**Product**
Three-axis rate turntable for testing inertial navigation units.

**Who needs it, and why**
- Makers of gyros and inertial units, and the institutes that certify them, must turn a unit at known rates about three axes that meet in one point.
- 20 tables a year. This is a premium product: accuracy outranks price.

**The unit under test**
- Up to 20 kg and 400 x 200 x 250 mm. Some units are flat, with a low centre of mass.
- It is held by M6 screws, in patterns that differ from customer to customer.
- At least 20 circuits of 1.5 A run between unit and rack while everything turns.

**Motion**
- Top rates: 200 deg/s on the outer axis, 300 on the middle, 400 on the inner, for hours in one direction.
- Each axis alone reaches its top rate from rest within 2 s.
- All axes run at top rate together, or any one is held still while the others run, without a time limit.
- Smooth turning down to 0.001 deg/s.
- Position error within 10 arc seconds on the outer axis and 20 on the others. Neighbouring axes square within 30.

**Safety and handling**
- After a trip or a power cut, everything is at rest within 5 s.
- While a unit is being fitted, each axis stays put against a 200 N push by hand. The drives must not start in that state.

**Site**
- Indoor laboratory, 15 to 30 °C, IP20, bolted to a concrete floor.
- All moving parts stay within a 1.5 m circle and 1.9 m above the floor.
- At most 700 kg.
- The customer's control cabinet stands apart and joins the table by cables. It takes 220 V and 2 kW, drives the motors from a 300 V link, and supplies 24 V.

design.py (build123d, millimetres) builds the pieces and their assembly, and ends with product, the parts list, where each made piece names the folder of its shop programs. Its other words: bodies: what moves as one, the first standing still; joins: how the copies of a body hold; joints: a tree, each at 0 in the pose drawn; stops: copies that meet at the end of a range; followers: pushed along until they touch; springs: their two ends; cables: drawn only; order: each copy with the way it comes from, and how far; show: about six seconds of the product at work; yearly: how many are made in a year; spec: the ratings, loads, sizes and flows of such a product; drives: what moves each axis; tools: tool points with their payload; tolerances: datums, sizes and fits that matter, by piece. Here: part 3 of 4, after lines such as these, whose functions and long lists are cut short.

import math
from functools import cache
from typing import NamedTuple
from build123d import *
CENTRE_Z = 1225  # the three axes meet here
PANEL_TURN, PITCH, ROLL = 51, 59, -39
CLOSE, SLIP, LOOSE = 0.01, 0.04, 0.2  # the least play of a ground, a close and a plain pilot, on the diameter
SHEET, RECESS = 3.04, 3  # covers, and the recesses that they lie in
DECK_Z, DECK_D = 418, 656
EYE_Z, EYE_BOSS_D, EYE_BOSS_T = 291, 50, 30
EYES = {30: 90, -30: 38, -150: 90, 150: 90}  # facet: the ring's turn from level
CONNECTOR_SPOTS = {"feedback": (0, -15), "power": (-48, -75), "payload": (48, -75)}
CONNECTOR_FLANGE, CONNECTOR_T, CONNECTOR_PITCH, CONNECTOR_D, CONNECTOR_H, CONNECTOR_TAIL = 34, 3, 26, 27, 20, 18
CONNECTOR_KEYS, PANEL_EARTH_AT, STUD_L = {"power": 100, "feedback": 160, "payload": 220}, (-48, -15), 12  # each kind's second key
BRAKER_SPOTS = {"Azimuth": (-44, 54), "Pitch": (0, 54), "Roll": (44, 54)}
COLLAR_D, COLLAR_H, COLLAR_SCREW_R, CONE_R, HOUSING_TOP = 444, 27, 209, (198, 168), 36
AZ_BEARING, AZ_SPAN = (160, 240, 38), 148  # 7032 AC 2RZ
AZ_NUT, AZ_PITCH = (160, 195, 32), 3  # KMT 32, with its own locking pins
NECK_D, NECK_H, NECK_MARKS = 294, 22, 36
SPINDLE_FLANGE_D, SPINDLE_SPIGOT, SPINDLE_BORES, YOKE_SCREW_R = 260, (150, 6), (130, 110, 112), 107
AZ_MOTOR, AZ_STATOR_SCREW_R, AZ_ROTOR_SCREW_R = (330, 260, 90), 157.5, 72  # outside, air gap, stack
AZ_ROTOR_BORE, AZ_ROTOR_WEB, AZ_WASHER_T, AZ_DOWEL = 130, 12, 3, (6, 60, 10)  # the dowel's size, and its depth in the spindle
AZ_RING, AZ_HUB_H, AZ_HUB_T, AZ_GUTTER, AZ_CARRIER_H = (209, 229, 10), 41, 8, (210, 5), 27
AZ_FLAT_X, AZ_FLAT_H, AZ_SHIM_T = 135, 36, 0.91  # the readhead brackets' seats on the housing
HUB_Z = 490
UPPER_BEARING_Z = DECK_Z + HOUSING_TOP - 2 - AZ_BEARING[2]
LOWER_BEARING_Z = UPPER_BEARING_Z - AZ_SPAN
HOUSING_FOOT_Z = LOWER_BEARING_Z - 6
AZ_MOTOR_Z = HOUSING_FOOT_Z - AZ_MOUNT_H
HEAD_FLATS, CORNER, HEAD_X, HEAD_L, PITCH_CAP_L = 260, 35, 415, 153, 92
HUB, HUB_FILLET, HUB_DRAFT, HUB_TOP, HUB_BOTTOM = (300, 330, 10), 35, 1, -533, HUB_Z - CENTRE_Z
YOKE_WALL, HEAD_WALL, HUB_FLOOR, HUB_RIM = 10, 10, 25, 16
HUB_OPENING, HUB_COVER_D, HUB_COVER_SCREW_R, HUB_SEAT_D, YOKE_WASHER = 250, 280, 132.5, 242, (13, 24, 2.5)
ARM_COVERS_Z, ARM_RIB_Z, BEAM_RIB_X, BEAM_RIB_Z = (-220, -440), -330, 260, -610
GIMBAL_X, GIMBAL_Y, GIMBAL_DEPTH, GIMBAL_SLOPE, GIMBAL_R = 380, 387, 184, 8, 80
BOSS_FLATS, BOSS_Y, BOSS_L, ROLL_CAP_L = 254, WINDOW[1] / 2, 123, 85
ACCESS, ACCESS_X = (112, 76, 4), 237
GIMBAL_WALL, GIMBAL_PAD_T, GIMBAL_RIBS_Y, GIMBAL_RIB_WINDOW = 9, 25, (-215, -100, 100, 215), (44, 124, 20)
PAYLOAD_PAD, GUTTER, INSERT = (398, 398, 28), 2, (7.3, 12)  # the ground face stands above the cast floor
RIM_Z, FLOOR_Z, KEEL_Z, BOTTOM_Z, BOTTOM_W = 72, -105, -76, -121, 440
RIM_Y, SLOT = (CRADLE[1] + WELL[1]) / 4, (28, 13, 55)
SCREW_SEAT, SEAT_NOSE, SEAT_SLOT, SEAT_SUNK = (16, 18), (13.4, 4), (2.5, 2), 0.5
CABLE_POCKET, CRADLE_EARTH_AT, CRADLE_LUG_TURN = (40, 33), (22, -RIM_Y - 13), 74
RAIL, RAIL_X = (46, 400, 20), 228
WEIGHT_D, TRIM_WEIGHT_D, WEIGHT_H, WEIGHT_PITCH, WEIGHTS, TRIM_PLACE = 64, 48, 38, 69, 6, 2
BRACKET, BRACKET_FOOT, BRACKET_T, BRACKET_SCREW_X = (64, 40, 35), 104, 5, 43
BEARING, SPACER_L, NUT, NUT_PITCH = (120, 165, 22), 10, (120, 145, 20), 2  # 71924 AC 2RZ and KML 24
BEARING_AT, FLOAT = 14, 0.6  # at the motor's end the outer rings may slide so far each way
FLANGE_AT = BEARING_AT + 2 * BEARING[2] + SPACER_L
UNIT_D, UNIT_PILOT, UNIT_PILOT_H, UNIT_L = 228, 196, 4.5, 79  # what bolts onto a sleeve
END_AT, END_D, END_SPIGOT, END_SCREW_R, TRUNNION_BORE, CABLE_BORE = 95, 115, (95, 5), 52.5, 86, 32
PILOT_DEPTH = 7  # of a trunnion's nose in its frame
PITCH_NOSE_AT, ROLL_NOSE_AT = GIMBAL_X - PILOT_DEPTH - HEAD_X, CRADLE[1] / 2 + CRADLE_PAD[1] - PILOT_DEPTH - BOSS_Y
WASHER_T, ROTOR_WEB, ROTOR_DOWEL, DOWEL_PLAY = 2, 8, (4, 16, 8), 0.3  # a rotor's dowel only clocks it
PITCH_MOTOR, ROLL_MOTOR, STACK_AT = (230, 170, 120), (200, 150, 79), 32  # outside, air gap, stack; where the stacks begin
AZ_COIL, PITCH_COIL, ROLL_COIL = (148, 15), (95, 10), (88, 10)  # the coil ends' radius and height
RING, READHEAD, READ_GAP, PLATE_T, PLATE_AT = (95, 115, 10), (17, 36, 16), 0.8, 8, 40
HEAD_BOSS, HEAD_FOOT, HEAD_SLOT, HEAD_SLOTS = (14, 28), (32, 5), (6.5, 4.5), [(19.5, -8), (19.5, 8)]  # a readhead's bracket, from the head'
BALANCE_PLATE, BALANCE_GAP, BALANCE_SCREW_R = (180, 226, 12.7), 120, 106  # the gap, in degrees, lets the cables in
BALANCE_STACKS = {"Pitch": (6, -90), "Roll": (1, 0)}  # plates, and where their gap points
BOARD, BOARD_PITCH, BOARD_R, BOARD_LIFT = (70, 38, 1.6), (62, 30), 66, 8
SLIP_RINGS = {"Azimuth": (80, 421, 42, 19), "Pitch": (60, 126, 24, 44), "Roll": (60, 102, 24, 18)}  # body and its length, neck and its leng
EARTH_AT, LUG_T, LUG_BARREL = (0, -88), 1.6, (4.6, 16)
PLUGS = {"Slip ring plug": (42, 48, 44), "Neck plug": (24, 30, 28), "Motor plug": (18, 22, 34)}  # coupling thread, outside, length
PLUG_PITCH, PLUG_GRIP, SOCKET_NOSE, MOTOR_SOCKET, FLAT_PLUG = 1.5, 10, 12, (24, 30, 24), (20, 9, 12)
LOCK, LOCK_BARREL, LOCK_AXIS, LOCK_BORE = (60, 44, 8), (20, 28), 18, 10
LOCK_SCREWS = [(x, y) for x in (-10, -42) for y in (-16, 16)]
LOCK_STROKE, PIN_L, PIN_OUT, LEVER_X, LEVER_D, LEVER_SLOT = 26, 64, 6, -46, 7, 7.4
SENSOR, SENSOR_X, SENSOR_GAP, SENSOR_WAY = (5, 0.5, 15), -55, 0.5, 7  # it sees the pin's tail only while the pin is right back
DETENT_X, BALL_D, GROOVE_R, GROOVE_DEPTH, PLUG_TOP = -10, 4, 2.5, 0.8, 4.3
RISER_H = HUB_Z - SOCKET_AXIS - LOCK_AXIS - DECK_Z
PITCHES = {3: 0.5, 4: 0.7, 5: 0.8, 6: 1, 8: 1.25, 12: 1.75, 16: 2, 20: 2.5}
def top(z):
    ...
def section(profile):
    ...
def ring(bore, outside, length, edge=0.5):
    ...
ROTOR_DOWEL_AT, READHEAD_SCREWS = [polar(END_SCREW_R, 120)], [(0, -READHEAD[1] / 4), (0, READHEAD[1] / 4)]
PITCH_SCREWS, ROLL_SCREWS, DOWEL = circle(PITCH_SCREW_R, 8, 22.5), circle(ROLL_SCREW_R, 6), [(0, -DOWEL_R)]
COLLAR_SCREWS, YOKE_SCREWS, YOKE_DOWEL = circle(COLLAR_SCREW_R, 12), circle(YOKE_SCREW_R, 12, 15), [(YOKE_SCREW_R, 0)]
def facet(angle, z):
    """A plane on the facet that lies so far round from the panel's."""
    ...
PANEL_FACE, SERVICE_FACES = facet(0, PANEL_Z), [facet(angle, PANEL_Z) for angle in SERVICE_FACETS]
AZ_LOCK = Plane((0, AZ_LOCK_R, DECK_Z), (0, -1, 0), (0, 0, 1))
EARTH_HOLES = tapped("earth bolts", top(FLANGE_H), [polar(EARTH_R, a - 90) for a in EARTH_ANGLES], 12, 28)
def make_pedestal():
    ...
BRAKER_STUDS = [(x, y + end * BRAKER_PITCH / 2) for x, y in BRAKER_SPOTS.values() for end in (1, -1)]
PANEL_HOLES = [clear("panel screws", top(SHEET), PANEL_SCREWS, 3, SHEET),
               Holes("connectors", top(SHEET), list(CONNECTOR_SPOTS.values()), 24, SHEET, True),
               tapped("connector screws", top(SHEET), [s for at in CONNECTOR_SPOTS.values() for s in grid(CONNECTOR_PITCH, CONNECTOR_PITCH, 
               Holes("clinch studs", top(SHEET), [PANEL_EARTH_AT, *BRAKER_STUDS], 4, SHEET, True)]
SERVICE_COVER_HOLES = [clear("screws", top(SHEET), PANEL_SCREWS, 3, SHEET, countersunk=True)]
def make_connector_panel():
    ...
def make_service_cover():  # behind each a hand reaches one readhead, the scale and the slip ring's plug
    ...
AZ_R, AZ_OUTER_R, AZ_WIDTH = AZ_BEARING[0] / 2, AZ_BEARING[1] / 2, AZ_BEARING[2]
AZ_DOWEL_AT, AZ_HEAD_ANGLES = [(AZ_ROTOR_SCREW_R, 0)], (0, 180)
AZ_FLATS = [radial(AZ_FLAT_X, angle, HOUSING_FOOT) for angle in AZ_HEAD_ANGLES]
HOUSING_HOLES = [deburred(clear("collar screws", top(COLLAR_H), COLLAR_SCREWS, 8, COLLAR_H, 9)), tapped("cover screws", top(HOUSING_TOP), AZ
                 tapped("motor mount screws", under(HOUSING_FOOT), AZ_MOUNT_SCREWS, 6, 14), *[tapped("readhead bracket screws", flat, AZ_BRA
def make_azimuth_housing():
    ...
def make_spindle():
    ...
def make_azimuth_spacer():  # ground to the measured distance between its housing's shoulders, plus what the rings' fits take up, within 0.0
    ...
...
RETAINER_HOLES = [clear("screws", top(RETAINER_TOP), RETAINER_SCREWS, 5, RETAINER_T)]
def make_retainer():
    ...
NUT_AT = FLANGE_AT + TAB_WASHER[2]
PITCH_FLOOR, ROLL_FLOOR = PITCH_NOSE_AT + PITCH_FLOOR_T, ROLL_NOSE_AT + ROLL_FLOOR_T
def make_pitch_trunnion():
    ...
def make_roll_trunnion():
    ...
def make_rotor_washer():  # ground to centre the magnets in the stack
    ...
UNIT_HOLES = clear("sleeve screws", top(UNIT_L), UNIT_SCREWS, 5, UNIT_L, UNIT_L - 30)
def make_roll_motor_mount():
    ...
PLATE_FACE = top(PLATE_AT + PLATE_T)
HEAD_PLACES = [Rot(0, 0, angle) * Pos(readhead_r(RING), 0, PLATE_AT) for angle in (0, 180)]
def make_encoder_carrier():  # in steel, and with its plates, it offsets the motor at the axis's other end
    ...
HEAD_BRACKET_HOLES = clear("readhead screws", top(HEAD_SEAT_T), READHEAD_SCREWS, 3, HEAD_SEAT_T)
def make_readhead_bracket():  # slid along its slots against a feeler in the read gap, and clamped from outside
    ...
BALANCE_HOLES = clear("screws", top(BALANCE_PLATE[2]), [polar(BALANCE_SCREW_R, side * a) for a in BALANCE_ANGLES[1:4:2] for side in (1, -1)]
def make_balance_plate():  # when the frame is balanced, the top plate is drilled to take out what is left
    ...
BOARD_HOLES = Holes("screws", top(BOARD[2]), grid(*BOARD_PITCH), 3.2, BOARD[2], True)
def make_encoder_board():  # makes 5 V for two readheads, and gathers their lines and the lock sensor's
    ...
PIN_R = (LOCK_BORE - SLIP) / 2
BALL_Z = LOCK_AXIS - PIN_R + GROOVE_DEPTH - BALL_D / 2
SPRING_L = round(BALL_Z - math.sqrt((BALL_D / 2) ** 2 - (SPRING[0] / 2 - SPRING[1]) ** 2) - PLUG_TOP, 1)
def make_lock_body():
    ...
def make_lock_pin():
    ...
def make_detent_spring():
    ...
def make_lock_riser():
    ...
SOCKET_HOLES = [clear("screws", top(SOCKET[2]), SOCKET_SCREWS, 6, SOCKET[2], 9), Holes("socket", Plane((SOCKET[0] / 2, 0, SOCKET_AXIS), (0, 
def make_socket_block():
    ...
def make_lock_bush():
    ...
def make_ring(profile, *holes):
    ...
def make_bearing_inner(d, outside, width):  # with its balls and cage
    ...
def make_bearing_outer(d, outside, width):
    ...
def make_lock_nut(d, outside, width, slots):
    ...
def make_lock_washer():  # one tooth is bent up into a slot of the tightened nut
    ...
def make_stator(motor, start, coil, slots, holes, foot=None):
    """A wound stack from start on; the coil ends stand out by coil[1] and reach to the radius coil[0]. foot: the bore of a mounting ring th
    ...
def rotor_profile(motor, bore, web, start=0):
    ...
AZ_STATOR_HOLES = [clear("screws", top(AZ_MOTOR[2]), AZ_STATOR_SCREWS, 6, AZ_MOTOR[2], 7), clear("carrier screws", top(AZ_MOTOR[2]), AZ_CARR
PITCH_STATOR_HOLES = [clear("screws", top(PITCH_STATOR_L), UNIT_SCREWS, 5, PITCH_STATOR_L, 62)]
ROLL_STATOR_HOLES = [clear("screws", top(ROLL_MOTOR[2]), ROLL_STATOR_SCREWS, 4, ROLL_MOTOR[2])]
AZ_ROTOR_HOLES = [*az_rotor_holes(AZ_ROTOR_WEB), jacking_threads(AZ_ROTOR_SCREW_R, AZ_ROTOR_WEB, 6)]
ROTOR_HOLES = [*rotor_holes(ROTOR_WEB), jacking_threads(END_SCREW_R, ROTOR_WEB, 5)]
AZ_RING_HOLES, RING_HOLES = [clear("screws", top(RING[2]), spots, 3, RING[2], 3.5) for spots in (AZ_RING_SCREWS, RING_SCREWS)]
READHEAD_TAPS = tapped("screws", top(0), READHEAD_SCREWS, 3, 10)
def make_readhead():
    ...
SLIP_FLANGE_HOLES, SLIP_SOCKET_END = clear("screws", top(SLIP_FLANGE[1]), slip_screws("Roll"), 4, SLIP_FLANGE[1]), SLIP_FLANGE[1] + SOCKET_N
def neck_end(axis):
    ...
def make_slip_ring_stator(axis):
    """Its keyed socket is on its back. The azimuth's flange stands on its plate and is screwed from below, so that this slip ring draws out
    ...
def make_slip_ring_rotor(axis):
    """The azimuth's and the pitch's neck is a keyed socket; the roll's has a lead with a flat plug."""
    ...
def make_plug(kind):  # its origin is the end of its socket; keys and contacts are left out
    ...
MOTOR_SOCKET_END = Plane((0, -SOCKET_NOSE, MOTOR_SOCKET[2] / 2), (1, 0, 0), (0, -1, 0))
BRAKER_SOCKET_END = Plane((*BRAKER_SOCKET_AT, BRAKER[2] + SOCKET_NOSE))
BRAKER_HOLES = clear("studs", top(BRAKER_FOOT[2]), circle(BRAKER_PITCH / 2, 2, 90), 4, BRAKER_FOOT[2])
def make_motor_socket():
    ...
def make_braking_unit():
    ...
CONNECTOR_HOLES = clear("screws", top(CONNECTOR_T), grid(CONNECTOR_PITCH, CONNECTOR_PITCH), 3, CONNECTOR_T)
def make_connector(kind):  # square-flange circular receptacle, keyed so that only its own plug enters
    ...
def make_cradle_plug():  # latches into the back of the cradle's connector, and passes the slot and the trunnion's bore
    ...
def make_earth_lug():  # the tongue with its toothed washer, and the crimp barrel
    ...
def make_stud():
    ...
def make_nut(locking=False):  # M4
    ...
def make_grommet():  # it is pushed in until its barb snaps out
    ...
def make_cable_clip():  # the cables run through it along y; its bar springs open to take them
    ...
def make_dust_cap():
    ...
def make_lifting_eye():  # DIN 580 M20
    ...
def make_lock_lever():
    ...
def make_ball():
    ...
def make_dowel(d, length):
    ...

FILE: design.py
@cache
def make_screw(name):
    standard, d, length, _ = SCREWS[name]
    head, key = {3: (5.5, 2.5), 4: (7, 3), 5: (8.5, 4), 6: (10, 5), 8: (13, 6), 12: (18, 10)}[d]
    shank = [(0, -length), (d / 2, -length, min(0.12 * d, 0.6))]
    crown, top_z, socket, deep = {"ISO4762": ([(d / 2, 0), (head / 2, 0), (head / 2, d, d / 10)], d, key, 0.55 * d),
                                  "ISO7380": ([(d / 2, 0), (0.95 * d, 0), (0.95 * d, 0.1 * d), (0.75 * d, 0.38 * d), (0.42 * d, 0.55 * d)], 0.55 * d, 0.65 * d, 0.35 * d),
                                  "ISO10642": ([(d / 2, -0.62 * d), (1.12 * d, 0)], 0, 0.62 * d, 0.4 * d),
                                  "ISO4026": ([(d / 2, 0)], 0, d / 2, min(0.39 * length, d))}[standard]
    with BuildPart() as screw:
        revolve(section([*shank, *crown, (0, top_z)]), Axis.Z)
        with BuildSketch(top(top_z)):
            RegularPolygon(socket / 2, 6, major_radius=False)
        extrude(amount=-deep, mode=Mode.SUBTRACT)
    return screw.part


BLACK, BRIGHT, PAINT = "blackened steel", "zinc steel", "#b2b2b5 paint"
# Blackened cap screws are class 12.9, zinc ones 8.8. All on the turning frames but the covers' and the earths' go in with medium thread lock.
# The yoke screws are tightened to 70 N m only: 32 kN each, which their washers spread to 105 N/mm2 on the casting.
# The retainer screws are tightened crosswise to 2 N m only: at the encoder's end their whole force lies on the outer rings.
SCREWS = {"Yoke screw": ("ISO4762", 12, 45, BLACK), "Earth bolt": ("ISO4762", 12, 25, BLACK),
          "Collar screw": ("ISO4762", 8, 35, PAINT), "Pitch trunnion screw": ("ISO4762", 8, 30, BLACK), "Roll trunnion screw": ("ISO4762", 8, 35, BLACK),
          "Motor mount screw": ("ISO4762", 6, 25, BLACK), "Azimuth stator screw": ("ISO4762", 6, 100, BLACK), "Azimuth rotor screw": ("ISO4762", 6, 70, BLACK),
          "Azimuth carrier screw": ("ISO4762", 6, 130, BLACK), "Sleeve screw": ("ISO4762", 6, 20, BLACK), "Pitch cap screw": ("ISO4762", 6, 70, BLACK), "Socket screw": ("ISO4762", 6, 40, BLACK),
          "Retainer screw": ("ISO4762", 5, 16, BLACK), "Rotor screw": ("ISO4762", 5, 20, BLACK), "Carrier screw": ("ISO4762", 5, 40, BLACK),
          "Pitch stator screw": ("ISO4762", 5, 100, BLACK), "Fitting screw": ("ISO4762", 5, 20, BRIGHT), "Riser screw": ("ISO4762", 5, 50, BRIGHT),
          "Pitch balance screw": ("ISO4762", 5, 90, BLACK), "Roll balance screw": ("ISO4762", 5, 25, BLACK),
          "Roll stator screw": ("ISO4762", 4, 90, BLACK), "Slip ring screw": ("ISO4762", 4, 12, BLACK), "Readhead bracket screw": ("ISO4762", 4, 12, BLACK),
          "Azimuth slip ring screw": ("ISO4762", 4, 16, BLACK), "Thread-locked plate screw": ("ISO4762", 4, 12, BLACK), "Earth screw": ("ISO4762", 4, 8, BRIGHT),
          "Ring screw": ("ISO4762", 3, 12, BLACK), "Readhead screw": ("ISO4762", 3, 20, BLACK), "Board screw": ("ISO4762", 3, 16, BRIGHT), "Panel screw": ("ISO7380", 3, 10, BLACK), "Connector screw": ("ISO7380", 3, 6, BRIGHT),
          "Cover screw": ("ISO10642", 3, 10, PAINT), "Roll cap screw": ("ISO10642", 5, 25, PAINT), "Bracket screw": ("ISO10642", 5, 16, BLACK), "Bearing cover screw": ("ISO10642", 5, 25, BLACK),
          "Neck set screw": ("ISO4026", 4, 16, BLACK), "Detent plug": ("ISO4026", 5, 4, BLACK), "Weight stud": ("ISO4026", 8, 50, BLACK)}

# ================================================================ where each copy goes, on which body, and in what order
PLACES, BODIES = {}, {"pedestal": [], "yoke": [], "gimbal": [], "cradle": []}
JOINS, LOCK_JOINTS, STOPS, FOLLOWERS, SPRINGS = [], [], [], [], []
FLIP = Rot(180, 0, 0)
SENSOR_AT = Pos(SENSOR_X, 0, LOCK_AXIS - LOCK_BORE / 2 - SENSOR_GAP) * FLIP
BASE = Rot(0, 0, PANEL_TURN)
YOKE = Pos(0, 0, CENTRE_Z)
GIMBAL = YOKE * Rot(PITCH, 0, 0)
CRADLE_AT = GIMBAL * Rot(0, ROLL, 0)
FRAMES = {"pedestal": BASE, "yoke": YOKE, "gimbal": GIMBAL, "cradle": CRADLE_AT}


def point(place, *at):
    return [round(v, 3) for v in (place * Pos(*at)).position]


def way(place, *direction):
    return [round(v, 6) for v in (place * Pos(*direction)).position - place.position]


def fit(piece, body, *places, travel=100, along=(0, 0, 1)):
    """Places copies of a piece on a body, and gives the step that brings them in along their own z."""
    known = PLACES.setdefault(piece, [])
    names = [f"{piece}-{len(known) + k + 1}" for k in range(len(places))]
    known += places
    BODIES.setdefault(body, []).extend(names)
    return {"put": names, "from": way(places[0], *along), "travel": travel}


def fasten(screw, body, place, holes, travel=200, lift=0):
    """Screws in the holes of the piece at place."""
    sunk = holes.counterbore[1] if holes.counterbore else 0
    return fit(screw, body, *[place * holes.face.location * Pos(*spot, lift - sunk) for spot in holes.spots], travel=travel)


def as_one(*steps):
    return {**steps[0], "put": [name for step in steps for name in step["put"]]}


def group(name, steps, place, travel):
    """Builds a unit on the bench, and brings it in along the z of place."""
    return [{"group": name, "steps": steps}, {"put": [f"@{name}"], "from": way(place, 0, 0, 1), "travel": travel}]


def bearing(name, fixed, turning, place, along=(0, 0, 1)):
    return as_one(fit(f"{name} outer ring", fixed, place, travel=150, along=along), fit(f"{name} inner ring", turning, place))


def encoder_board(body, seat):
    board = seat * Pos(0, 0, BOARD_LIFT)
    return [fit("Board spacer", body, *[seat * Pos(spot) for spot in BOARD_HOLES.spots], travel=200), fit("Encoder board", body, board, travel=200), fasten("Board screw", body, board, BOARD_HOLES)]


def earth_lug(body, plate):
    return [fit("Earth lug", body, plate * Pos(EARTH_AT), travel=30), fasten("Earth screw", body, plate, earth_tap(0), 60, LUG_T)]


def readhead(name, bracket, body, place, holes):
    """A readhead is screwed to its bracket on the bench, and goes in beside the ring that is there."""
    steps = [fit(bracket, body, place), fit("Readhead", body, place * holes.face.offset(-holes.depth).location, along=(0, 0, -1)), fasten("Readhead screw", body, place, holes, 80)]
    return group(name, steps, place, 80)


def azimuth_readhead(k, flat):
    seat = COLLAR_AT * flat.location
    place = seat * Pos(0, 0, AZ_SHIM_T)
    return [fit("Readhead shim", "pedestal", seat), *readhead(f"Azimuth readhead {k}", "Azimuth readhead bracket", "pedestal", place, AZ_BRACKET_HOLES[1]),
            fasten("Fitting screw", "pedestal", place, AZ_BRACKET_HOLES[0], 100)]


def motor(axis, fixed, turning, stator, rotor):
    """It comes with its rotor centred by a film in the air gap and a bridge on the jacking threads; both come off once stator and rotor are screwed down."""
    return as_one(fit(f"{axis} stator", fixed, stator, travel=180), fit(f"{axis} rotor", turning, rotor))


def slip_ring(axis, fixed, turning, stator, rotor, along=(0, 0, 1)):
    return as_one(fit(f"{axis} slip ring stator", fixed, stator, travel=SLIP_RINGS[axis][1] + 120, along=along), fit(f"{axis} slip ring rotor", turning, rotor))


def stow_lock(axis, body, place, after):
    """A sliding pin that a sprung ball holds in or out."""
    pin, ball, detent = f"{axis} lock pin", f"{axis} detent ball", place * Pos(DETENT_X, 0, 0)
    steps = [fit("Lock body", body, place), fit("Lock pin", pin, place * Pos(PIN_OUT, 0, LOCK_AXIS) * Rot(0, 90, 0) * Rot(0, 0, 180)),
             fit("Lock lever", pin, place * Pos(LEVER_X, 0, LOCK_AXIS + PIN_R), travel=30),
             fit("Detent ball", ball, detent * Pos(0, 0, BALL_Z), travel=30, along=(0, 0, -1)),
             fit("Detent spring", body, detent * Pos(0, 0, PLUG_TOP), travel=30, along=(0, 0, -1)),
             fit("Detent plug", body, detent * Pos(0, 0, PLUG_TOP - SCREWS["Detent plug"][2]) * FLIP, travel=30),
             fit("Lock sensor", body, place * SENSOR_AT, travel=30)]
    housing, bolt, lever, sphere, spring, *_ = [step["put"][0] for step in steps]
    LOCK_JOINTS.extend([{"name": f"{axis} lock", "type": "slide", "on": body, "moves": pin, "at": point(place, 0, 0, LOCK_AXIS), "axis": way(place, 1, 0, 0), "range": [0, LOCK_STROKE],
                         "after": after, "holds_by": [sphere, bolt]},
                        {"name": f"{axis} detent", "type": "slide", "on": body, "moves": ball, "at": point(detent, 0, 0, BALL_Z), "axis": way(place, 0, 0, 1), "range": [-1, 0]}])
    STOPS.extend({"joint": f"{axis} lock", "at": at, "between": [lever, housing]} for at in (0, LOCK_STROKE))
    FOLLOWERS.append({"joint": f"{axis} detent", "between": [sphere, bolt], "toward": 1})
    SPRINGS.append({"copy": spring, "from": [body, point(detent, 0, 0, PLUG_TOP)], "to": [ball, point(detent, 0, 0, PLUG_TOP + SPRING_L)]})
    return group(f"{axis} lock", steps, place, 80)


def lock_screws(screw, body, place):
    return fit(screw, body, *[place * Pos(*spot, LOCK[2]) for spot in LOCK_SCREWS], travel=70)


def socket_block(body, place):
    return [fit("Socket block", body, place, travel=30), fasten("Socket screw", body, place, SOCKET_HOLES[0], 50)]


def cover(piece, body, place, holes):
    return [fit(piece, body, place, travel=30), fasten("Cover screw", body, place, holes[0], 30)]


def connector(kind, body, place):
    return [fit(f"{kind.capitalize()} connector", body, place, travel=40), fasten("Connector screw", body, place, CONNECTOR_HOLES, 40)]


def joined(how, host, step):
    JOINS.extend([copy, host, how] for copy in step["put"])
    return step


def clips(body, *faces):
    """Each is bonded to the wall opposite an access window."""
    return [joined("glue", f"{body.capitalize()}-1", fit("Cable clip", body, FRAMES[body] * face.location, travel=150)) for face in faces]


def motor_socket(body, face, window):
    """It is bonded to the wall opposite an access window, and the motor's plug is screwed onto it."""
    place, host = FRAMES[body] * face.location, f"{body.capitalize()}-1"
    steps = [joined("glue", host, fit("Motor socket", body, place)), fit("Motor plug", body, place * MOTOR_SOCKET_END.location, travel=20)]
    return group(f"Motor socket in the {body}", steps, FRAMES[body] * window.location, 150)


def cartridge(name, sleeve, trunnion, fixed, turning, face, nose):
    """Sleeve, bearing pair and trunnion, built on the bench and screwed into the frame."""
    still, moving = FRAMES[fixed] * face.location, FRAMES[turning] * face.location
    floor, mouth = SLEEVE_SEATS[sleeve]
    spacers, retainer = Pos(0, 0, BEARING_AT + BEARING[2]), still * Pos(0, 0, FLANGE_AT + BEARING_AT - floor)
    shaft = fit(trunnion, turning, moving)
    dowels = [fit("Trunnion dowel", turning, moving * Pos(*DOWEL[0], nose + 8) * FLIP, travel=40)]
    if sleeve == "Floating sleeve":
        dowels.append(fit("Rotor dowel", turning, moving * Pos(*ROTOR_DOWEL_AT[0], END_AT - ROTOR_DOWEL[2]), travel=40))
    steps = [fit(sleeve, fixed, still), bearing("Bearing", fixed, turning, still * Pos(0, 0, BEARING_AT)),
             fit("Outer spacer", fixed, still * spacers), fit("Inner spacer", turning, moving * spacers),
             bearing("Bearing", fixed, turning, still * spacers * Pos(0, 0, SPACER_L)),
             fit("Retainer", fixed, retainer), fasten("Retainer screw", fixed, retainer, RETAINER_HOLES[0], 40),
             *group(f"{name}'s shaft", [shaft, *[joined("press", shaft["put"][0], dowel) for dowel in dowels]], moving * FLIP, 150),
             fit("Lock washer", turning, moving * Pos(0, 0, FLANGE_AT)), fit("Lock nut", turning, moving * Pos(0, 0, NUT_AT))]
    return [*group(name, steps, still, 260), fasten("Sleeve screw", fixed, still, sleeve_holes(mouth)[0])]


def drive_end(axis, fixed, turning, face, stator, holes):
    rotor = FRAMES[turning] * face.location * Pos(0, 0, END_AT + WASHER_T)
    return [fit("Rotor washer", turning, rotor * Pos(0, 0, -WASHER_T)), motor(axis, fixed, turning, stator, rotor),
            fasten(f"{axis} stator screw", fixed, stator, holes[0]), fasten("Rotor screw", turning, rotor, ROTOR_HOLES[0])]


def encoder_end(axis, fixed, turning, face):
    still, moving = [FRAMES[body] * face.location * Pos(0, 0, FLANGE_AT) for body in (fixed, turning)]
    scale, plate, (count, turn) = moving * Pos(0, 0, END_AT - FLANGE_AT), still * PLATE_FACE.location, BALANCE_STACKS[axis]
    stack = [still * Rot(0, 0, turn) * Pos(0, 0, UNIT_L + k * BALANCE_PLATE[2]) for k in range(count)]
    unit = [fit("Encoder carrier", fixed, still), *encoder_board(fixed, plate * Pos(0, BOARD_R)), *earth_lug(fixed, plate)]
    return [fit("Encoder ring", turning, scale), fasten("Ring screw", turning, scale, RING_HOLES), *group(f"{axis} carrier", unit, still, 150), fasten("Carrier screw", fixed, still, UNIT_HOLES),
            *[step for k, at in enumerate(HEAD_PLACES, 1) for step in readhead(f"{axis} readhead {k}", "Readhead bracket", fixed, still * at, HEAD_BRACKET_HOLES)],
            fit("Readhead bracket screw", fixed, *[still * at * Pos(*spot, HEAD_SEAT_T) for at in HEAD_PLACES for spot in HEAD_SLOTS]),
            slip_ring(axis, fixed, turning, plate, moving * PLATE_FACE.location), fasten("Slip ring screw", fixed, plate, SLIP_FLANGE_HOLES),
            fit("Slip ring plug", fixed, plate * Pos(0, 0, SLIP_SOCKET_END), travel=50),
            *[fit("Balance plate", fixed, at, travel=40) for at in stack], fasten(f"{axis} balance screw", fixed, stack[-1], BALANCE_HOLES, 100)]


def level(z, body="pedestal", down=False):
    place = (BASE if body == "pedestal" else Location()) * Pos(0, 0, z)
    return place * FLIP if down else place


COLLAR_AT, SPINDLE_AT, AZ_COVER_AT = level(DECK_Z), level(HUB_Z, "yoke"), level(DECK_Z + HOUSING_TOP)
AZ_MOUNT_AT, AZ_STATOR_AT = level(HOUSING_FOOT_Z, down=True), level(AZ_MOTOR_Z, down=True)
AZ_ROTOR_AT = level(AZ_MOTOR_Z, "yoke", True)
AZ_HUB_AT, AZ_CARRIER_AT = AZ_ROTOR_AT * Pos(0, 0, -AZ_WASHER_T - AZ_HUB_H), AZ_STATOR_AT * Pos(0, 0, AZ_MOTOR[2])
AZ_SLIP_Z = AZ_MOTOR_Z - AZ_MOTOR[2] - AZ_CARRIER_H
AZ_PLATE, AZ_SLIP_ROTOR_AT, AZ_BOARD_AT = level(AZ_SLIP_Z, down=True), level(AZ_SLIP_Z, "yoke", True), AZ_MOUNT_AT * AZ_BOARD_FACE.location
NECK_AT, DRIVE_PLATE_AT = SPINDLE_AT * Pos(0, 0, -NECK_H), SPINDLE_AT * Pos(0, 0, SPINDLE_SPIGOT[1])
PANEL_AT = BASE * PANEL_FACE.offset(-RECESS).location
BRAKERS_AT = {axis: PANEL_AT * Pos(spot) * Rot(0, 180, 0) for axis, spot in BRAKER_SPOTS.items()}

PANEL_LUG_AT, CRADLE_LUG_AT = PANEL_AT * Pos(PANEL_EARTH_AT) * FLIP, CRADLE_AT * Pos(*CRADLE_EARTH_AT, RIM_Z) * Rot(0, 0, CRADLE_LUG_TURN)
ARM_CLIPS = {side: Plane((side * (HEAD_X + YOKE_WALL), 0, ARM_COVERS_Z[0]), (0, 1, 0), (side, 0, 0)) for side in HEADS}
GIMBAL_CLIPS = {end: Plane((x, end * (BOSS_Y + GIMBAL_WALL), 0), (0, 0, 1), (0, end, 0)) for end, x in ((1, ACCESS_X - 10), (-1, ACCESS_X))}
AZ_LOCK_AT = BASE * AZ_LOCK.location
LEFT_HEAD, RIGHT_HEAD = [YOKE * HEADS[side].location for side in (-1, 1)]
FAR_BOSS, NEAR_BOSS = [GIMBAL * BOSSES[end].location for end in (1, -1)]
PITCH_STATOR_AT, ROLL_STATOR_AT = LEFT_HEAD * Pos(0, 0, FLANGE_AT), FAR_BOSS * Pos(0, 0, FLANGE_AT + STACK_AT)
AZ_NECK_PLUG_AT = AZ_SLIP_ROTOR_AT * Pos(0, 0, neck_end("Azimuth")) * FLIP
NECK_PLUG_AT = GIMBAL * HEADS[1].location * Pos(0, 0, FLANGE_AT + PLATE_AT + PLATE_T + neck_end("Pitch")) * FLIP
BRACKET_AT = CRADLE_AT * Pos(0, -RIM_Y, RIM_Z)
RAILS_AT = {side: CRADLE_AT * Pos(side * RAIL_X, 0, RIM_Z) for side in (1, -1)}


def lowered_in(unit, frame, aside, lift):
    """A frame comes down beside its first trunnion and is pushed onto the pilot."""
    return {"put": [unit], "path": [way(frame, *aside), way(frame, 0, 0, lift)]}


def screw_seats(end):
    return [CRADLE_AT * end.location * Pos(*spot, -PILOT_DEPTH - SEAT_SUNK) * FLIP for spot in ROLL_SCREWS]


def roll_trunnion_screws(end):
    return fit("Roll trunnion screw", "cradle", *[seat * Pos(0, 0, SCREW_SEAT[1]) for seat in screw_seats(end)], travel=80)


def weight_row(side, colour):
    """Studs, rail and weights on one rim."""
    # Each weight is bonded to its stud as it goes on, and the pair is then tightened like a screw
    rail, spots = RAILS_AT[side], list(WEIGHT_SPOTS)
    studs = fit("Weight stud", "cradle", *[rail * Pos(*spot, SCREWS["Weight stud"][2] - 14) for spot in spots], travel=55)
    trim = spots.pop(TRIM_PLACE)
    return [studs, fit("Weight rail", "cradle", rail, travel=40), fit(f"{colour} weight", "cradle", *[rail * Pos(*spot, RAIL[2]) for spot in spots], travel=25),
            fit(f"{colour} trim weight", "cradle", rail * Pos(*trim, RAIL[2]), travel=25)]


AZIMUTH_UNIT = [
    fit("Azimuth housing", "pedestal", COLLAR_AT), bearing("Azimuth bearing", "pedestal", "yoke", level(UPPER_BEARING_Z)),
    fit("Bearing cover", "pedestal", AZ_COVER_AT), fasten("Bearing cover screw", "pedestal", AZ_COVER_AT, BEARING_COVER_HOLES[0], 40),
    fit("Spindle", "yoke", SPINDLE_AT, travel=320), fit("Azimuth spacer", "yoke", level(LOWER_BEARING_Z + AZ_WIDTH, "yoke"), travel=250, along=(0, 0, -1)),
    bearing("Azimuth bearing", "pedestal", "yoke", level(LOWER_BEARING_Z), (0, 0, -1)), fit("Azimuth lock nut", "yoke", level(LOWER_BEARING_Z, "yoke", True)),
    joined("press", "Spindle-1", fit("Azimuth rotor dowel", "yoke", AZ_HUB_AT * Pos(*AZ_DOWEL_AT[0], -AZ_DOWEL[2]))),
    fit("Azimuth motor mount", "pedestal", AZ_MOUNT_AT), fasten("Motor mount screw", "pedestal", AZ_MOUNT_AT, AZ_MOUNT_HOLES[0]),
    fit("Azimuth encoder hub", "yoke", AZ_HUB_AT), fit("Azimuth encoder ring", "yoke", AZ_HUB_AT * Pos(0, 0, AZ_HUB_T)), fasten("Ring screw", "yoke", AZ_HUB_AT * Pos(0, 0, AZ_HUB_T), AZ_RING_HOLES),
    fit("Azimuth rotor washer", "yoke", AZ_ROTOR_AT * Pos(0, 0, -AZ_WASHER_T)), motor("Azimuth", "pedestal", "yoke", AZ_STATOR_AT, AZ_ROTOR_AT),
    fasten("Azimuth stator screw", "pedestal", AZ_STATOR_AT, AZ_STATOR_HOLES[0]), fasten("Azimuth rotor screw", "yoke", AZ_ROTOR_AT, AZ_ROTOR_HOLES[0]),
    *[step for k, flat in enumerate(AZ_FLATS, 1) for step in azimuth_readhead(k, flat)],
    *group("Azimuth carrier unit", [fit("Azimuth carrier", "pedestal", AZ_CARRIER_AT), fit("Grommet", "pedestal", AZ_PLATE * Pos(AZ_MOTOR_LEAD), travel=20), *earth_lug("pedestal", AZ_PLATE)], AZ_CARRIER_AT, 100),
    fasten("Azimuth carrier screw", "pedestal", AZ_CARRIER_AT, AZ_CARRIER_HOLES[0]),
    slip_ring("Azimuth", "pedestal", "yoke", AZ_PLATE, AZ_SLIP_ROTOR_AT, (0, 0, -1)), fasten("Azimuth slip ring screw", "pedestal", AZ_CARRIER_AT, AZ_CARRIER_HOLES[1], 30),
    fit("Slip ring plug", "pedestal", AZ_PLATE * Pos(0, 0, SLIP_SOCKET_END), travel=SOCKET_NOSE),
    fit("Drive plate", "yoke", DRIVE_PLATE_AT), fasten("Thread-locked plate screw", "yoke", DRIVE_PLATE_AT, DRIVE_PLATE_HOLES[0]),
    fit("Neck ring", "yoke", NECK_AT), *[fasten("Neck set screw", "yoke", NECK_AT, holes, 30, -1 - LOOSE / 2) for holes in NECK_SCREW_HOLES]]

CRADLE_UNIT = [
    fit("Cradle", "cradle", CRADLE_AT), fit("Wire insert", "cradle", *[CRADLE_AT * Pos(x, -y, FLOOR_Z - 1 - INSERT[1]) for x, y in PAYLOAD_SPOTS], travel=200),
    *[fit("Screw seat", "cradle", *screw_seats(end), travel=40, along=(0, 0, -1)) for end in CRADLE_ENDS.values()], *weight_row(1, "Bright"), *weight_row(-1, "Black")]

GIMBAL_UNIT = [
    fit("Gimbal", "gimbal", GIMBAL), joined("press", "Gimbal-1", fit("Lock bush", "gimbal", *[GIMBAL * BUSH_HOLES.face.location * Pos(spot) for spot in BUSH_HOLES.spots], travel=40)),
    *clips("gimbal", GIMBAL_CLIPS[-1]), *motor_socket("gimbal", GIMBAL_CLIPS[1], GIMBAL_WINDOWS[0]),
    *cartridge("Roll drive cartridge", "Floating sleeve", "Roll trunnion", "gimbal", "cradle", BOSSES[1], ROLL_NOSE_AT),
    {"group": "Cradle unit", "steps": CRADLE_UNIT}, lowered_in("@Cradle unit", GIMBAL, (0, -17, 0), 420), roll_trunnion_screws(CRADLE_ENDS[1]),
    *cartridge("Roll encoder cartridge", "Sleeve", "Roll trunnion", "gimbal", "cradle", BOSSES[-1], ROLL_NOSE_AT), roll_trunnion_screws(CRADLE_ENDS[-1]),
    fit("Roll motor mount", "gimbal", FAR_BOSS * Pos(0, 0, FLANGE_AT)), fasten("Carrier screw", "gimbal", FAR_BOSS * Pos(0, 0, FLANGE_AT), UNIT_HOLES),
    *drive_end("Roll", "gimbal", "cradle", BOSSES[1], ROLL_STATOR_AT, ROLL_STATOR_HOLES), *encoder_end("Roll", "gimbal", "cradle", BOSSES[-1]),
    *socket_block("cradle", CRADLE_AT * ROLL_SOCKET.location),
    *stow_lock("roll", "gimbal", GIMBAL * ROLL_LOCK.location, {"roll": -ROLL}), lock_screws("Fitting screw", "gimbal", GIMBAL * ROLL_LOCK.location),
    fit("Earth lug", "cradle", CRADLE_LUG_AT, travel=30), fasten("Earth screw", "cradle", CRADLE_AT, RIM_HOLES[3], 60, LUG_T),
    fit("Connector bracket", "cradle", BRACKET_AT), fasten("Bracket screw", "cradle", BRACKET_AT, BRACKET_HOLES[0], 60),
    as_one(fit("Cradle connector", "cradle", BRACKET_AT * Pos(0, 0, BRACKET[2]), travel=50), fit("Cradle plug", "cradle", BRACKET_AT * Pos(0, 0, BRACKET[2] - CONNECTOR_TAIL))),
    fasten("Connector screw", "cradle", BRACKET_AT * Pos(0, 0, BRACKET[2]), CONNECTOR_HOLES, 40), fit("Dust cap", "cradle", BRACKET_AT * Pos(0, 0, BRACKET[2] + CONNECTOR_H), travel=30)]

PANEL_UNIT = [
    fit("Connector panel", "pedestal", PANEL_AT), joined("press", "Connector panel-1", fit("Earth stud", "pedestal", PANEL_LUG_AT * Pos(0, 0, -SHEET), travel=20, along=(0, 0, -1))),
    fit("Earth lug", "pedestal", PANEL_LUG_AT, travel=20), fit("Earth nut", "pedestal", PANEL_LUG_AT * Pos(0, 0, LUG_T), travel=20),
    *[step for kind, spot in CONNECTOR_SPOTS.items() for step in connector(kind, "pedestal", PANEL_AT * Pos(*spot, SHEET))],
    joined("press", "Connector panel-1", fit("Panel stud", "pedestal", *[PANEL_AT * Pos(*spot, SHEET) * FLIP for spot in BRAKER_STUDS], travel=20, along=(0, 0, -1))),
    fit("Braking unit", "pedestal", *BRAKERS_AT.values(), travel=30), as_one(*[fasten("Panel nut", "pedestal", place, BRAKER_HOLES, 80) for place in BRAKERS_AT.values()]),
    fit("Motor plug", "pedestal", *[place * BRAKER_SOCKET_END.location for place in BRAKERS_AT.values()], travel=20)]

ORDER = [
    {"put": fit("Pedestal", "pedestal", BASE)["put"]}, *group("Azimuth unit", AZIMUTH_UNIT, BASE, 400), fasten("Collar screw", "pedestal", COLLAR_AT, HOUSING_HOLES[0]),
    *encoder_board("pedestal", AZ_BOARD_AT), *group("Panel unit", PANEL_UNIT, PANEL_AT, 120), fasten("Panel screw", "pedestal", PANEL_AT, PANEL_HOLES[0], 30),
    *[step for face in SERVICE_FACES for step in cover("Service cover", "pedestal", BASE * face.offset(-RECESS).location, SERVICE_COVER_HOLES)],
    *[fit("Lifting eye", "pedestal", BASE * facet(angle, EYE_Z).location * Rot(0, 0, turn), travel=50) for angle, turn in EYES.items()],
    fasten("Earth bolt", "pedestal", BASE, EARTH_HOLES, 50),
    fit("Lock riser", "pedestal", AZ_LOCK_AT), *stow_lock("azimuth", "pedestal", AZ_LOCK_AT * Pos(0, 0, RISER_H), {"azimuth": 90 + PANEL_TURN}),
    lock_screws("Riser screw", "pedestal", AZ_LOCK_AT * Pos(0, 0, RISER_H)),
    *group("Yoke", [fit("Yoke", "yoke", YOKE), *clips("yoke", ARM_CLIPS[1]), *motor_socket("yoke", ARM_CLIPS[-1], ARM_WINDOWS[2]), *socket_block("yoke", YOKE * AZ_SOCKET.location)], YOKE, 100),
    fit("Yoke washer", "yoke", *[SPINDLE_AT * Pos(*spot, HUB_FLOOR) for spot in YOKE_SCREWS], travel=260),
    fit("Yoke screw", "yoke", *[SPINDLE_AT * Pos(*spot, HUB_FLOOR + YOKE_WASHER[2]) for spot in YOKE_SCREWS], travel=260),
    joined("press", "Spindle-1", fit("Yoke dowel", "yoke", SPINDLE_AT * Pos(*YOKE_DOWEL[0], -12), travel=260)), fit("Slip ring plug", "yoke", AZ_NECK_PLUG_AT, travel=260),
    *cartridge("Pitch drive cartridge", "Floating sleeve", "Pitch trunnion", "yoke", "gimbal", HEADS[-1], PITCH_NOSE_AT),
    {"group": "Gimbal unit", "steps": GIMBAL_UNIT}, lowered_in("@Gimbal unit", YOKE, (15.5, 0, 0), 700),
    fit("Pitch trunnion screw", "gimbal", *[GIMBAL * HEADS[-1].location * Pos(*spot, PITCH_FLOOR) for spot in PITCH_SCREWS], travel=240),
    *cartridge("Pitch encoder cartridge", "Sleeve", "Pitch trunnion", "yoke", "gimbal", HEADS[1], PITCH_NOSE_AT),
    fit("Pitch trunnion screw", "gimbal", *[GIMBAL * HEADS[1].location * Pos(*spot, PITCH_FLOOR) for spot in PITCH_SCREWS], travel=240),
    *drive_end("Pitch", "yoke", "gimbal", HEADS[-1], PITCH_STATOR_AT, PITCH_STATOR_HOLES), *encoder_end("Pitch", "yoke", "gimbal", HEADS[1]),
    {"put": fit("Neck plug", "gimbal", NECK_PLUG_AT)["put"], "path": [way(GIMBAL, -PLUG_GRIP - 1, 0, 0), way(GIMBAL, 0, 0, -GIMBAL_DEPTH)]},
    # Caps and covers go on last, when all cables are drawn in and plugged.
    *[step for boss in (FAR_BOSS, NEAR_BOSS) for step in (fit("Roll cap" if boss is FAR_BOSS else "Balance cap", "gimbal", boss * Pos(0, 0, BOSS_L), travel=70),
                                                          *[fasten("Roll cap screw", "gimbal", boss * Pos(0, 0, BOSS_L), holes, 40) for holes in ROLL_CAP_HOLES])],
    *[step for window in GIMBAL_WINDOWS for step in cover("Access cover", "gimbal", GIMBAL * window.offset(-RECESS).location, ACCESS_COVER_HOLES)],
    *cover("Hatch cover", "gimbal", GIMBAL * HATCH_FACE.offset(-RECESS).location, HATCH_COVER_HOLES), *cover("Hub cover", "yoke", YOKE * Pos(0, 0, HUB_TOP - RECESS), HUB_COVER_HOLES),
    *[step for head in (LEFT_HEAD, RIGHT_HEAD) for step in (fit("Pitch cap", "yoke", head * Pos(0, 0, HEAD_L)), fasten("Pitch cap screw", "yoke", head * Pos(0, 0, HEAD_L), PITCH_CAP_HOLES[0]))],
    *[step for window in ARM_WINDOWS for step in cover("Access cover", "yoke", YOKE * window.offset(-RECESS).location, ACCESS_COVER_HOLES)],
    *stow_lock("pitch", "yoke", YOKE * PITCH_LOCK.location, {"pitch": -PITCH}), lock_screws("Fitting screw", "yoke", YOKE * PITCH_LOCK.location),
    fit("Index block", "gimbal", GIMBAL * INDEX_FACE.location), fasten("Fitting screw", "gimbal", GIMBAL * INDEX_FACE.location, INDEX_HOLES[0], 60)]


def copies(name, shape):
    return [place * shape for place in PLACES[name]]


def screws(name):
    return copies(name, make_screw(name))


if __name__ == "__main__":
    assembly = Compound(children=[
        *copies("Pedestal", make_pedestal()),  # Pedestal
        *copies("Connector panel", make_connector_panel()),  # Connector panel
        *copies("Service cover", make_service_cover()),  # Service cover
        *copies("Azimuth housing", make_azimuth_housing()),  # Azimuth housing
        *copies("Spindle", make_spindle()),  # Spindle
        *copies("Azimuth spacer", make_azimuth_spacer()),  # Azimuth spacer
        *copies("Bearing cover", make_bearing_cover()),  # Bearing cover
        *copies("Neck ring", make_neck_ring()),  # Neck ring
        *copies("Azimuth motor mount", make_azimuth_motor_mount()),  # Azimuth motor mount
        *copies("Azimuth rotor washer", make_azimuth_rotor_washer()),  # Azimuth rotor washer
        *copies("Azimuth encoder hub", make_azimuth_encoder_hub()),  # Azimuth encoder hub
        *copies("Azimuth readhead bracket", make_azimuth_readhead_bracket()),  # Azimuth readhead bracket
        *copies("Readhead shim", make_readhead_shim()),  # Readhead shim
        *copies("Azimuth carrier", make_azimuth_carrier()),  # Azimuth carrier
        *copies("Drive plate", make_drive_plate()),  # Drive plate
        *copies("Yoke", make_yoke()),  # Yoke
        *copies("Hub cover", make_hub_cover()),  # Hub cover
        *copies("Access cover", make_access_cover()),  # Access cover
        *copies("Pitch cap", make_pitch_cap()),  # Pitch cap
        *copies("Gimbal", make_gimbal()),  # Gimbal
        *copies("Hatch cover", make_hatch_cover()),  # Hatch cover
        *copies("Roll cap", make_roll_cap()),  # Roll cap
        *copies("Balance cap", make_roll_cap()),  # Balance cap
        *copies("Index block", make_index_block()),  # Index block
        *copies("Cradle", make_cradle()),  # Cradle
        *copies("Screw seat", make_screw_seat()),  # Screw seat
        *copies("Weight rail", make_weight_rail()),  # Weight rail
        *copies("Connector bracket", make_connector_bracket()),  # Connector bracket
        *copies("Sleeve", make_sleeve()),  # Sleeve
        *copies("Floating sleeve", make_floating_sleeve()),  # Floating sleeve
        *copies("Inner spacer", make_inner_spacer()),  # Inner spacer
        *copies("Outer spacer", make_outer_spacer()),  # Outer spacer
        *copies("Retainer", make_retainer()),  # Retainer
        *copies("Pitch trunnion", make_pitch_trunnion()),  # Pitch trunnion
        *copies("Roll trunnion", make_roll_trunnion()),  # Roll trunnion
        *copies("Rotor washer", make_rotor_washer()),  # Rotor washer
        *copies("Roll motor mount", make_roll_motor_mount()),  # Roll motor mount
        *copies("Encoder carrier", make_encoder_carrier()),  # Encoder carrier
        *copies("Readhead bracket", make_readhead_bracket()),  # Readhead bracket
        *copies("Balance plate", make_balance_plate()),  # Balance plate
        *copies("Encoder board", make_encoder_board()),  # Encoder board
        *copies("Lock body", make_lock_body()),  # Lock body
        *copies("Lock pin", make_lock_pin()),  # Lock pin
        *copies("Detent spring", make_detent_spring()),  # Detent spring
        *copies("Lock riser", make_lock_riser()),  # Lock riser
        *copies("Socket block", make_socket_block()),  # Socket block
        *copies("Lock bush", make_lock_bush()),  # Lock bush
        *copies("Bright weight", make_weight()),  # Bright weight
        *copies("Black weight", make_weight()),  # Black weight
        *copies("Bright trim weight", make_trim_weight()),  # Bright trim weight
        *copies("Black trim weight", make_trim_weight()),  # Black trim weight
        *copies("Azimuth bearing inner ring", make_bearing_inner(*AZ_BEARING)),  # Azimuth bearing inner ring
        *copies("Azimuth bearing outer ring", make_bearing_outer(*AZ_BEARING)),  # Azimuth bearing outer ring
        *copies("Bearing inner ring", make_bearing_inner(*BEARING)),  # Bearing inner ring
        *copies("Bearing outer ring", make_bearing_outer(*BEARING)),  # Bearing outer ring
        *copies("Azimuth lock nut", make_lock_nut(*AZ_NUT, 6)),  # Azimuth lock nut
        *copies("Lock nut", make_lock_nut(*NUT, 4)),  # Lock nut
        *copies("Lock washer", make_lock_washer()),  # Lock washer
        *copies("Azimuth stator", make_stator(AZ_MOTOR, 0, AZ_COIL, 36, AZ_STATOR_HOLES)),  # Azimuth stator
        *copies("Azimuth rotor", make_ring(rotor_profile(AZ_MOTOR, AZ_ROTOR_BORE, AZ_ROTOR_WEB), *AZ_ROTOR_HOLES)),  # Azimuth rotor
        *copies("Pitch stator", make_stator(PITCH_MOTOR, STACK_AT, PITCH_COIL, 24, PITCH_STATOR_HOLES, UNIT_PILOT)),  # Pitch stator
        *copies("Pitch rotor", make_ring(rotor_profile(PITCH_MOTOR, END_SPIGOT[0], ROTOR_WEB, 3), *ROTOR_HOLES)),  # Pitch rotor
        *copies("Roll stator", make_stator(ROLL_MOTOR, 0, ROLL_COIL, 24, ROLL_STATOR_HOLES)),  # Roll stator
        *copies("Roll rotor", make_ring(rotor_profile(ROLL_MOTOR, END_SPIGOT[0], ROTOR_WEB, 3), *ROTOR_HOLES)),  # Roll rotor
        *copies("Azimuth encoder ring", make_ring(ring(*AZ_RING), AZ_RING_HOLES)),  # Azimuth encoder ring
        *copies("Encoder ring", make_ring(ring(*RING), RING_HOLES)),  # Encoder ring
        *copies("Readhead", make_readhead()),  # Readhead
        *copies("Azimuth slip ring stator", make_slip_ring_stator("Azimuth")),  # Azimuth slip ring stator
        *copies("Azimuth slip ring rotor", make_slip_ring_rotor("Azimuth")),  # Azimuth slip ring rotor
        *copies("Pitch slip ring stator", make_slip_ring_stator("Pitch")),  # Pitch slip ring stator
        *copies("Pitch slip ring rotor", make_slip_ring_rotor("Pitch")),  # Pitch slip ring rotor
        *copies("Roll slip ring stator", make_slip_ring_stator("Roll")),  # Roll slip ring stator
        *copies("Roll slip ring rotor", make_slip_ring_rotor("Roll")),  # Roll slip ring rotor
        *copies("Power connector", make_connector("power")),  # Power connector
        *copies("Feedback connector", make_connector("feedback")),  # Feedback connector
        *copies("Payload connector", make_connector("payload")),  # Payload connector
        *copies("Cradle connector", make_connector("payload")),  # Cradle connector
        *copies("Cradle plug", make_cradle_plug()),  # Cradle plug
        *copies("Slip ring plug", make_plug("Slip ring plug")),  # Slip ring plug
        *copies("Neck plug", make_plug("Neck plug")),  # Neck plug
        *copies("Motor plug", make_plug("Motor plug")),  # Motor plug
        *copies("Motor socket", make_motor_socket()),  # Motor socket
        *copies("Braking unit", make_braking_unit()),  # Braking unit
        *copies("Lock sensor", make_dowel(SENSOR[0], SENSOR[2])),  # Lock sensor
        *copies("Wire insert", make_ring(ring(6, *INSERT, 0))),  # Wire insert
        *copies("Yoke washer", make_ring(ring(*YOKE_WASHER, 0))),  # Yoke washer
        *copies("Grommet", make_grommet()),  # Grommet
        *copies("Cable clip", make_cable_clip()),  # Cable clip
        *copies("Earth stud", make_stud()),  # Earth stud
        *copies("Panel stud", make_stud()),  # Panel stud
        *copies("Earth nut", make_nut()),  # Earth nut
        *copies("Panel nut", make_nut(locking=True)),  # Panel nut
        *copies("Earth lug", make_earth_lug()),  # Earth lug
        *copies("Dust cap", make_dust_cap()),  # Dust cap
        *copies("Lifting eye", make_lifting_eye()),  # Lifting eye
        *copies("Lock lever", make_lock_lever()),  # Lock lever
        *copies("Detent ball", make_ball()),  # Detent ball
        *copies("Board spacer", make_ring(ring(3.2, 6, BOARD_LIFT, 0.2))),  # Board spacer
        *copies("Trunnion dowel", make_dowel(6, 16)),  # Trunnion dowel
        *copies("Yoke dowel", make_dowel(8, 24)),  # Yoke dowel
        *copies("Rotor dowel", make_dowel(*ROTOR_DOWEL[:2])),  # Rotor dowel
        *copies("Azimuth rotor dowel", make_dowel(*AZ_DOWEL[:2])),  # Azimuth rotor dowel
        *screws("Yoke screw"),  # Yoke screw
        *screws("Earth bolt"),  # Earth bolt
        *screws("Collar screw"),  # Collar screw
        *screws("Pitch trunnion screw"),  # Pitch trunnion screw
        *screws("Roll trunnion screw"),  # Roll trunnion screw
        *screws("Motor mount screw"),  # Motor mount screw
        *screws("Azimuth stator screw"),  # Azimuth stator screw
        *screws("Azimuth rotor screw"),  # Azimuth rotor screw
        *screws("Azimuth carrier screw"),  # Azimuth carrier screw
        *screws("Sleeve screw"),  # Sleeve screw
        *screws("Pitch cap screw"),  # Pitch cap screw
        *screws("Socket screw"),  # Socket screw
        *screws("Retainer screw"),  # Retainer screw
        *screws("Rotor screw"),  # Rotor screw
        *screws("Carrier screw"),  # Carrier screw
        *screws("Pitch stator screw"),  # Pitch stator screw
        *screws("Fitting screw"),  # Fitting screw
        *screws("Riser screw"),  # Riser screw
        *screws("Pitch balance screw"),  # Pitch balance screw
        *screws("Roll balance screw"),  # Roll balance screw
        *screws("Roll stator screw"),  # Roll stator screw
        *screws("Ring screw"),  # Ring screw
        *screws("Slip ring screw"),  # Slip ring screw
        *screws("Azimuth slip ring screw"),  # Azimuth slip ring screw
        *screws("Thread-locked plate screw"),  # Thread-locked plate screw
        *screws("Earth screw"),  # Earth screw
        *screws("Readhead screw"),  # Readhead screw

        *screws("Readhead bracket screw"),  # Readhead bracket screw
        *screws("Board screw"),  # Board screw
        *screws("Panel screw"),  # Panel screw
        *screws("Connector screw"),  # Connector screw
        *screws("Cover screw"),  # Cover screw
        *screws("Roll cap screw"),  # Roll cap screw
        *screws("Bracket screw"),  # Bracket screw
        *screws("Bearing cover screw"),  # Bearing cover screw
        *screws("Neck set screw"),  # Neck set screw
        *screws("Detent plug"),  # Detent plug
        *screws("Weight stud"),  # Weight stud
    ])


# ================================================================ the product
def made(material, finish, *names):
    return {name: {"folder": name.lower().replace(" ", "_"), "material": material, "finish": finish} for name in names}


def bought(name, material, finish, grams, **more):
    return {"bought": name, "material": material, "finish": finish, "grams": grams, **more}


def thread(male, d, pitch, start, stop):
    return {"male": male, "d": d, "pitch": pitch, "from": list(start), "to": list(stop)}


def taps(*groups):
    return [thread(False, h.tap, h.pitch, point(h.face.location, *spot, 0), point(h.face.location, *spot, -h.thread)) for h in groups for spot in h.spots]


def coupling(kind, end=Plane.XY, male=True):
    """The thread of a plug, or of the socket that ends at end."""
    return [thread(male, PLUGS[kind][0], PLUG_PITCH, point(end.location, 0, 0, 0), point(end.location, 0, 0, -SOCKET_NOSE if male else -PLUG_GRIP))]


def pair(name, fixed, moving, material, finishes, grams):
    return {fixed: bought(name, material, finishes[0], grams[0]), moving: bought(name, material, finishes[1], grams[1])}


COUPLING = (CONNECTOR_D, 1.5)  # the connectors' thread; it takes the dust cap, and on the panel the plugs of the cabinet's cables
PIECES = {
    **made("cast iron", PAINT, "Pedestal", "Azimuth housing", "Balance cap"),
    **made("aluminium A356", PAINT, "Yoke", "Gimbal", "Pitch cap", "Roll cap"), **made("aluminium A356", "#9c9c9f paint", "Cradle"),
    **made("aluminium 5052-H32", PAINT, "Connector panel", "Service cover", "Hub cover", "Access cover", "Hatch cover"), **made("aluminium 5052-H32", "aluminium", "Drive plate"),
    **made("aluminium 6061-T6", "aluminium", "Azimuth motor mount", "Azimuth carrier", "Roll motor mount", "Connector bracket"), **made("aluminium 6061-T6", PAINT, "Lock riser"),
    **made("alloy steel 42CrMo4", BLACK, "Spindle", "Pitch trunnion", "Roll trunnion"),
    **made("steel C45", BLACK, "Sleeve", "Floating sleeve", "Retainer", "Screw seat", "Weight rail", "Index block", "Socket block", "Lock bush"),
    **made("steel C45", BLACK, "Azimuth encoder hub", "Azimuth readhead bracket", "Readhead bracket"),
    **made("mild steel S235", BLACK, "Balance plate"), **made("stainless steel 304", "stainless steel", "Readhead shim"),
    **made("steel C45", "steel", "Azimuth spacer", "Inner spacer", "Outer spacer", "Azimuth rotor washer", "Rotor washer"), **made("stainless steel 420", "stainless steel", "Lock pin"),
    **made("steel C45", "nickel", "Encoder carrier", "Bearing cover", "Neck ring", "Lock body"),
    **made("steel C45", "nickel", "Bright weight", "Bright trim weight"), **made("steel C45", BLACK, "Black weight", "Black trim weight"),
    **made("spring steel", "steel", "Detent spring"), **made("FR4", "green", "Encoder board"),
    # The bearings are greased for life, behind seals that don't touch: friction would spoil the slowest rates.
    **pair("sealed angular-contact ball bearing 7032 AC 2RZ P4, 160 x 240 x 38", "Azimuth bearing outer ring", "Azimuth bearing inner ring", "bearing steel 100Cr6", ("steel", "steel"), (2200, 2900)),
    **pair("sealed angular-contact ball bearing 71924 AC 2RZ P4, 120 x 165 x 22", "Bearing outer ring", "Bearing inner ring", "bearing steel 100Cr6", ("steel", "steel"), (500, 650)),
    **pair("frameless torque motor 330 x 90 with thermistor, 199 N m, 440 N m peak, 300 V 10 A", "Azimuth stator", "Azimuth rotor", "electrical steel M270-35A", ("copper", "steel"), (22900, 10800)),
    **pair("frameless torque motor 230 x 120 with thermistor, 120 N m, 330 N m peak, 300 V 10 A", "Pitch stator", "Pitch rotor", "electrical steel M270-35A", ("copper", "steel"), (17700, 7400)),
    **pair("frameless torque motor 200 x 79 with thermistor, 60 N m, 118 N m peak, 300 V 6 A", "Roll stator", "Roll rotor", "electrical steel M270-35A", ("copper", "steel"), (8500, 4300)),
    **pair("slip ring, 8 x 10 A and 54 x 2 A", "Azimuth slip ring stator", "Azimuth slip ring rotor", "aluminium 6061-T6", ("black anodised aluminium", "brass"), (2950, 1000)),
    **pair("slip ring, 4 x 10 A and 40 x 2 A", "Pitch slip ring stator", "Pitch slip ring rotor", "aluminium 6061-T6", ("black anodised aluminium", "brass"), (550, 250)),
    **pair("slip ring, 30 x 2 A", "Roll slip ring stator", "Roll slip ring rotor", "aluminium 6061-T6", ("black anodised aluminium", "brass"), (450, 200)),
    "Azimuth lock nut": bought("precision lock nut KMT 32 with locking pins, M160x3", "steel C45", BLACK, 2100, threads=[thread(False, AZ_NUT[0], AZ_PITCH, (0, 0, 0), (0, 0, AZ_NUT[2]))]),
    "Lock nut": bought("lock nut KML 24, M120x2", "steel C45", BLACK, 780, threads=[thread(False, NUT[0], NUT_PITCH, (0, 0, 0), (0, 0, NUT[2]))]),
    "Lock washer": bought("tab washer MBL 24", "steel DC01", "steel", 70),  # it is drawn and fitted with its tooth already bent
    "Azimuth encoder ring": bought("absolute optical encoder ring 229", "stainless steel 303", "stainless steel", 500),
    "Encoder ring": bought("absolute optical encoder ring 115", "stainless steel 303", "stainless steel", 230),
    "Readhead": bought("absolute optical encoder readhead, 26 bit BiSS, 5 V 0.25 A", "aluminium 6061-T6", "black anodised aluminium", 18, threads=taps(READHEAD_TAPS)),
    **{f"{kind} connector": bought(f"circular receptacle, square flange 34, keyed, {contacts}", "aluminium 6061-T6", "black paint", 35)
       for kind, contacts in (("Power", "19 pins, 500 V 10 A"), ("Feedback", "32 pins, 50 V 2 A"), ("Payload", "26 pins, 50 V 2 A"), ("Cradle", "26 sockets, 50 V 2 A"))},
    **{kind: bought(f"circular plug, keyed, M{PLUGS[kind][0]} coupling, {contacts}", "aluminium 6061-T6", "black paint", grams, threads=coupling(kind, male=False))
       for kind, contacts, grams in (("Slip ring plug", "500 V, 8 x 10 A and 54 x 2 A", 110), ("Neck plug", "500 V, 4 x 10 A and 40 x 2 A", 35), ("Motor plug", "6 pins, 500 V 10 A", 25))},
    "Motor socket": bought("circular socket, keyed, M18 coupling, 6 contacts, 500 V 10 A, base for bonding", "aluminium 6061-T6", "black paint", 35, threads=coupling("Motor plug", MOTOR_SOCKET_END)),
    "Braking unit": bought("dynamic braking unit, 500 V 10 A: change-over relay with 24 V coil, 3 x 4.7 ohm for 500 J", "aluminium 6061-T6", "black anodised aluminium", 190,
                           threads=coupling("Motor plug", BRAKER_SOCKET_END)),
    "Lock sensor": bought("inductive proximity sensor M5 x 0.5, flush, range 0.8, 24 V 10 mA", "stainless steel 303", "stainless steel", 2, threads=[thread(True, *SENSOR[:2], (0, 0, 0), (0, 0, SENSOR[2]))]),
    "Wire insert": bought("wire thread insert DIN 8140 M6 x 12", "stainless steel 304", "stainless steel", 1,
                          threads=[thread(male, d, PITCHES[6], (0, 0, 0), (0, 0, INSERT[1])) for male, d in ((True, INSERT[0]), (False, 6))]),
    "Yoke washer": {"bought": "ISO7089 M12", "finish": BRIGHT}, "Panel stud": {"bought": f"STUD M4x{STUD_L}", "finish": PAINT}, "Panel nut": {"bought": "ISO10511 M4", "finish": BRIGHT},
    "Grommet": bought("grommet 11 x 16 for an 8 wall", "rubber EPDM", "black rubber", 2), "Cable clip": bought("cable clip 36 x 10, base for bonding", "PA6", "black plastic", 4),
    "Earth stud": {"bought": f"STUD M4x{STUD_L}", "finish": PAINT}, "Earth nut": {"bought": "ISO4032 M4", "finish": BRIGHT},
    "Earth lug": bought("ring lug M4 for 1.5 mm2 with captive toothed lock washer", "copper", "tin", 1.5),
    "Dust cap": bought("screw-on dust cap", "LDPE", "#f6b80e plastic", 5, threads=[thread(False, *COUPLING, (0, 0, -8), (0, 0, 0))]),
    "Lifting eye": bought("lifting eye DIN 580 M20", "stainless steel 304", "chrome", 450, threads=[thread(True, 20, PITCHES[20], (0, 0, 0), (0, 0, -30))]),
    "Lock lever": bought("ball-ended lever with M5 stud", "steel C45", "nickel", 12, threads=[thread(True, 5, PITCHES[5], (0, 0, 0), (0, 0, -8))]),
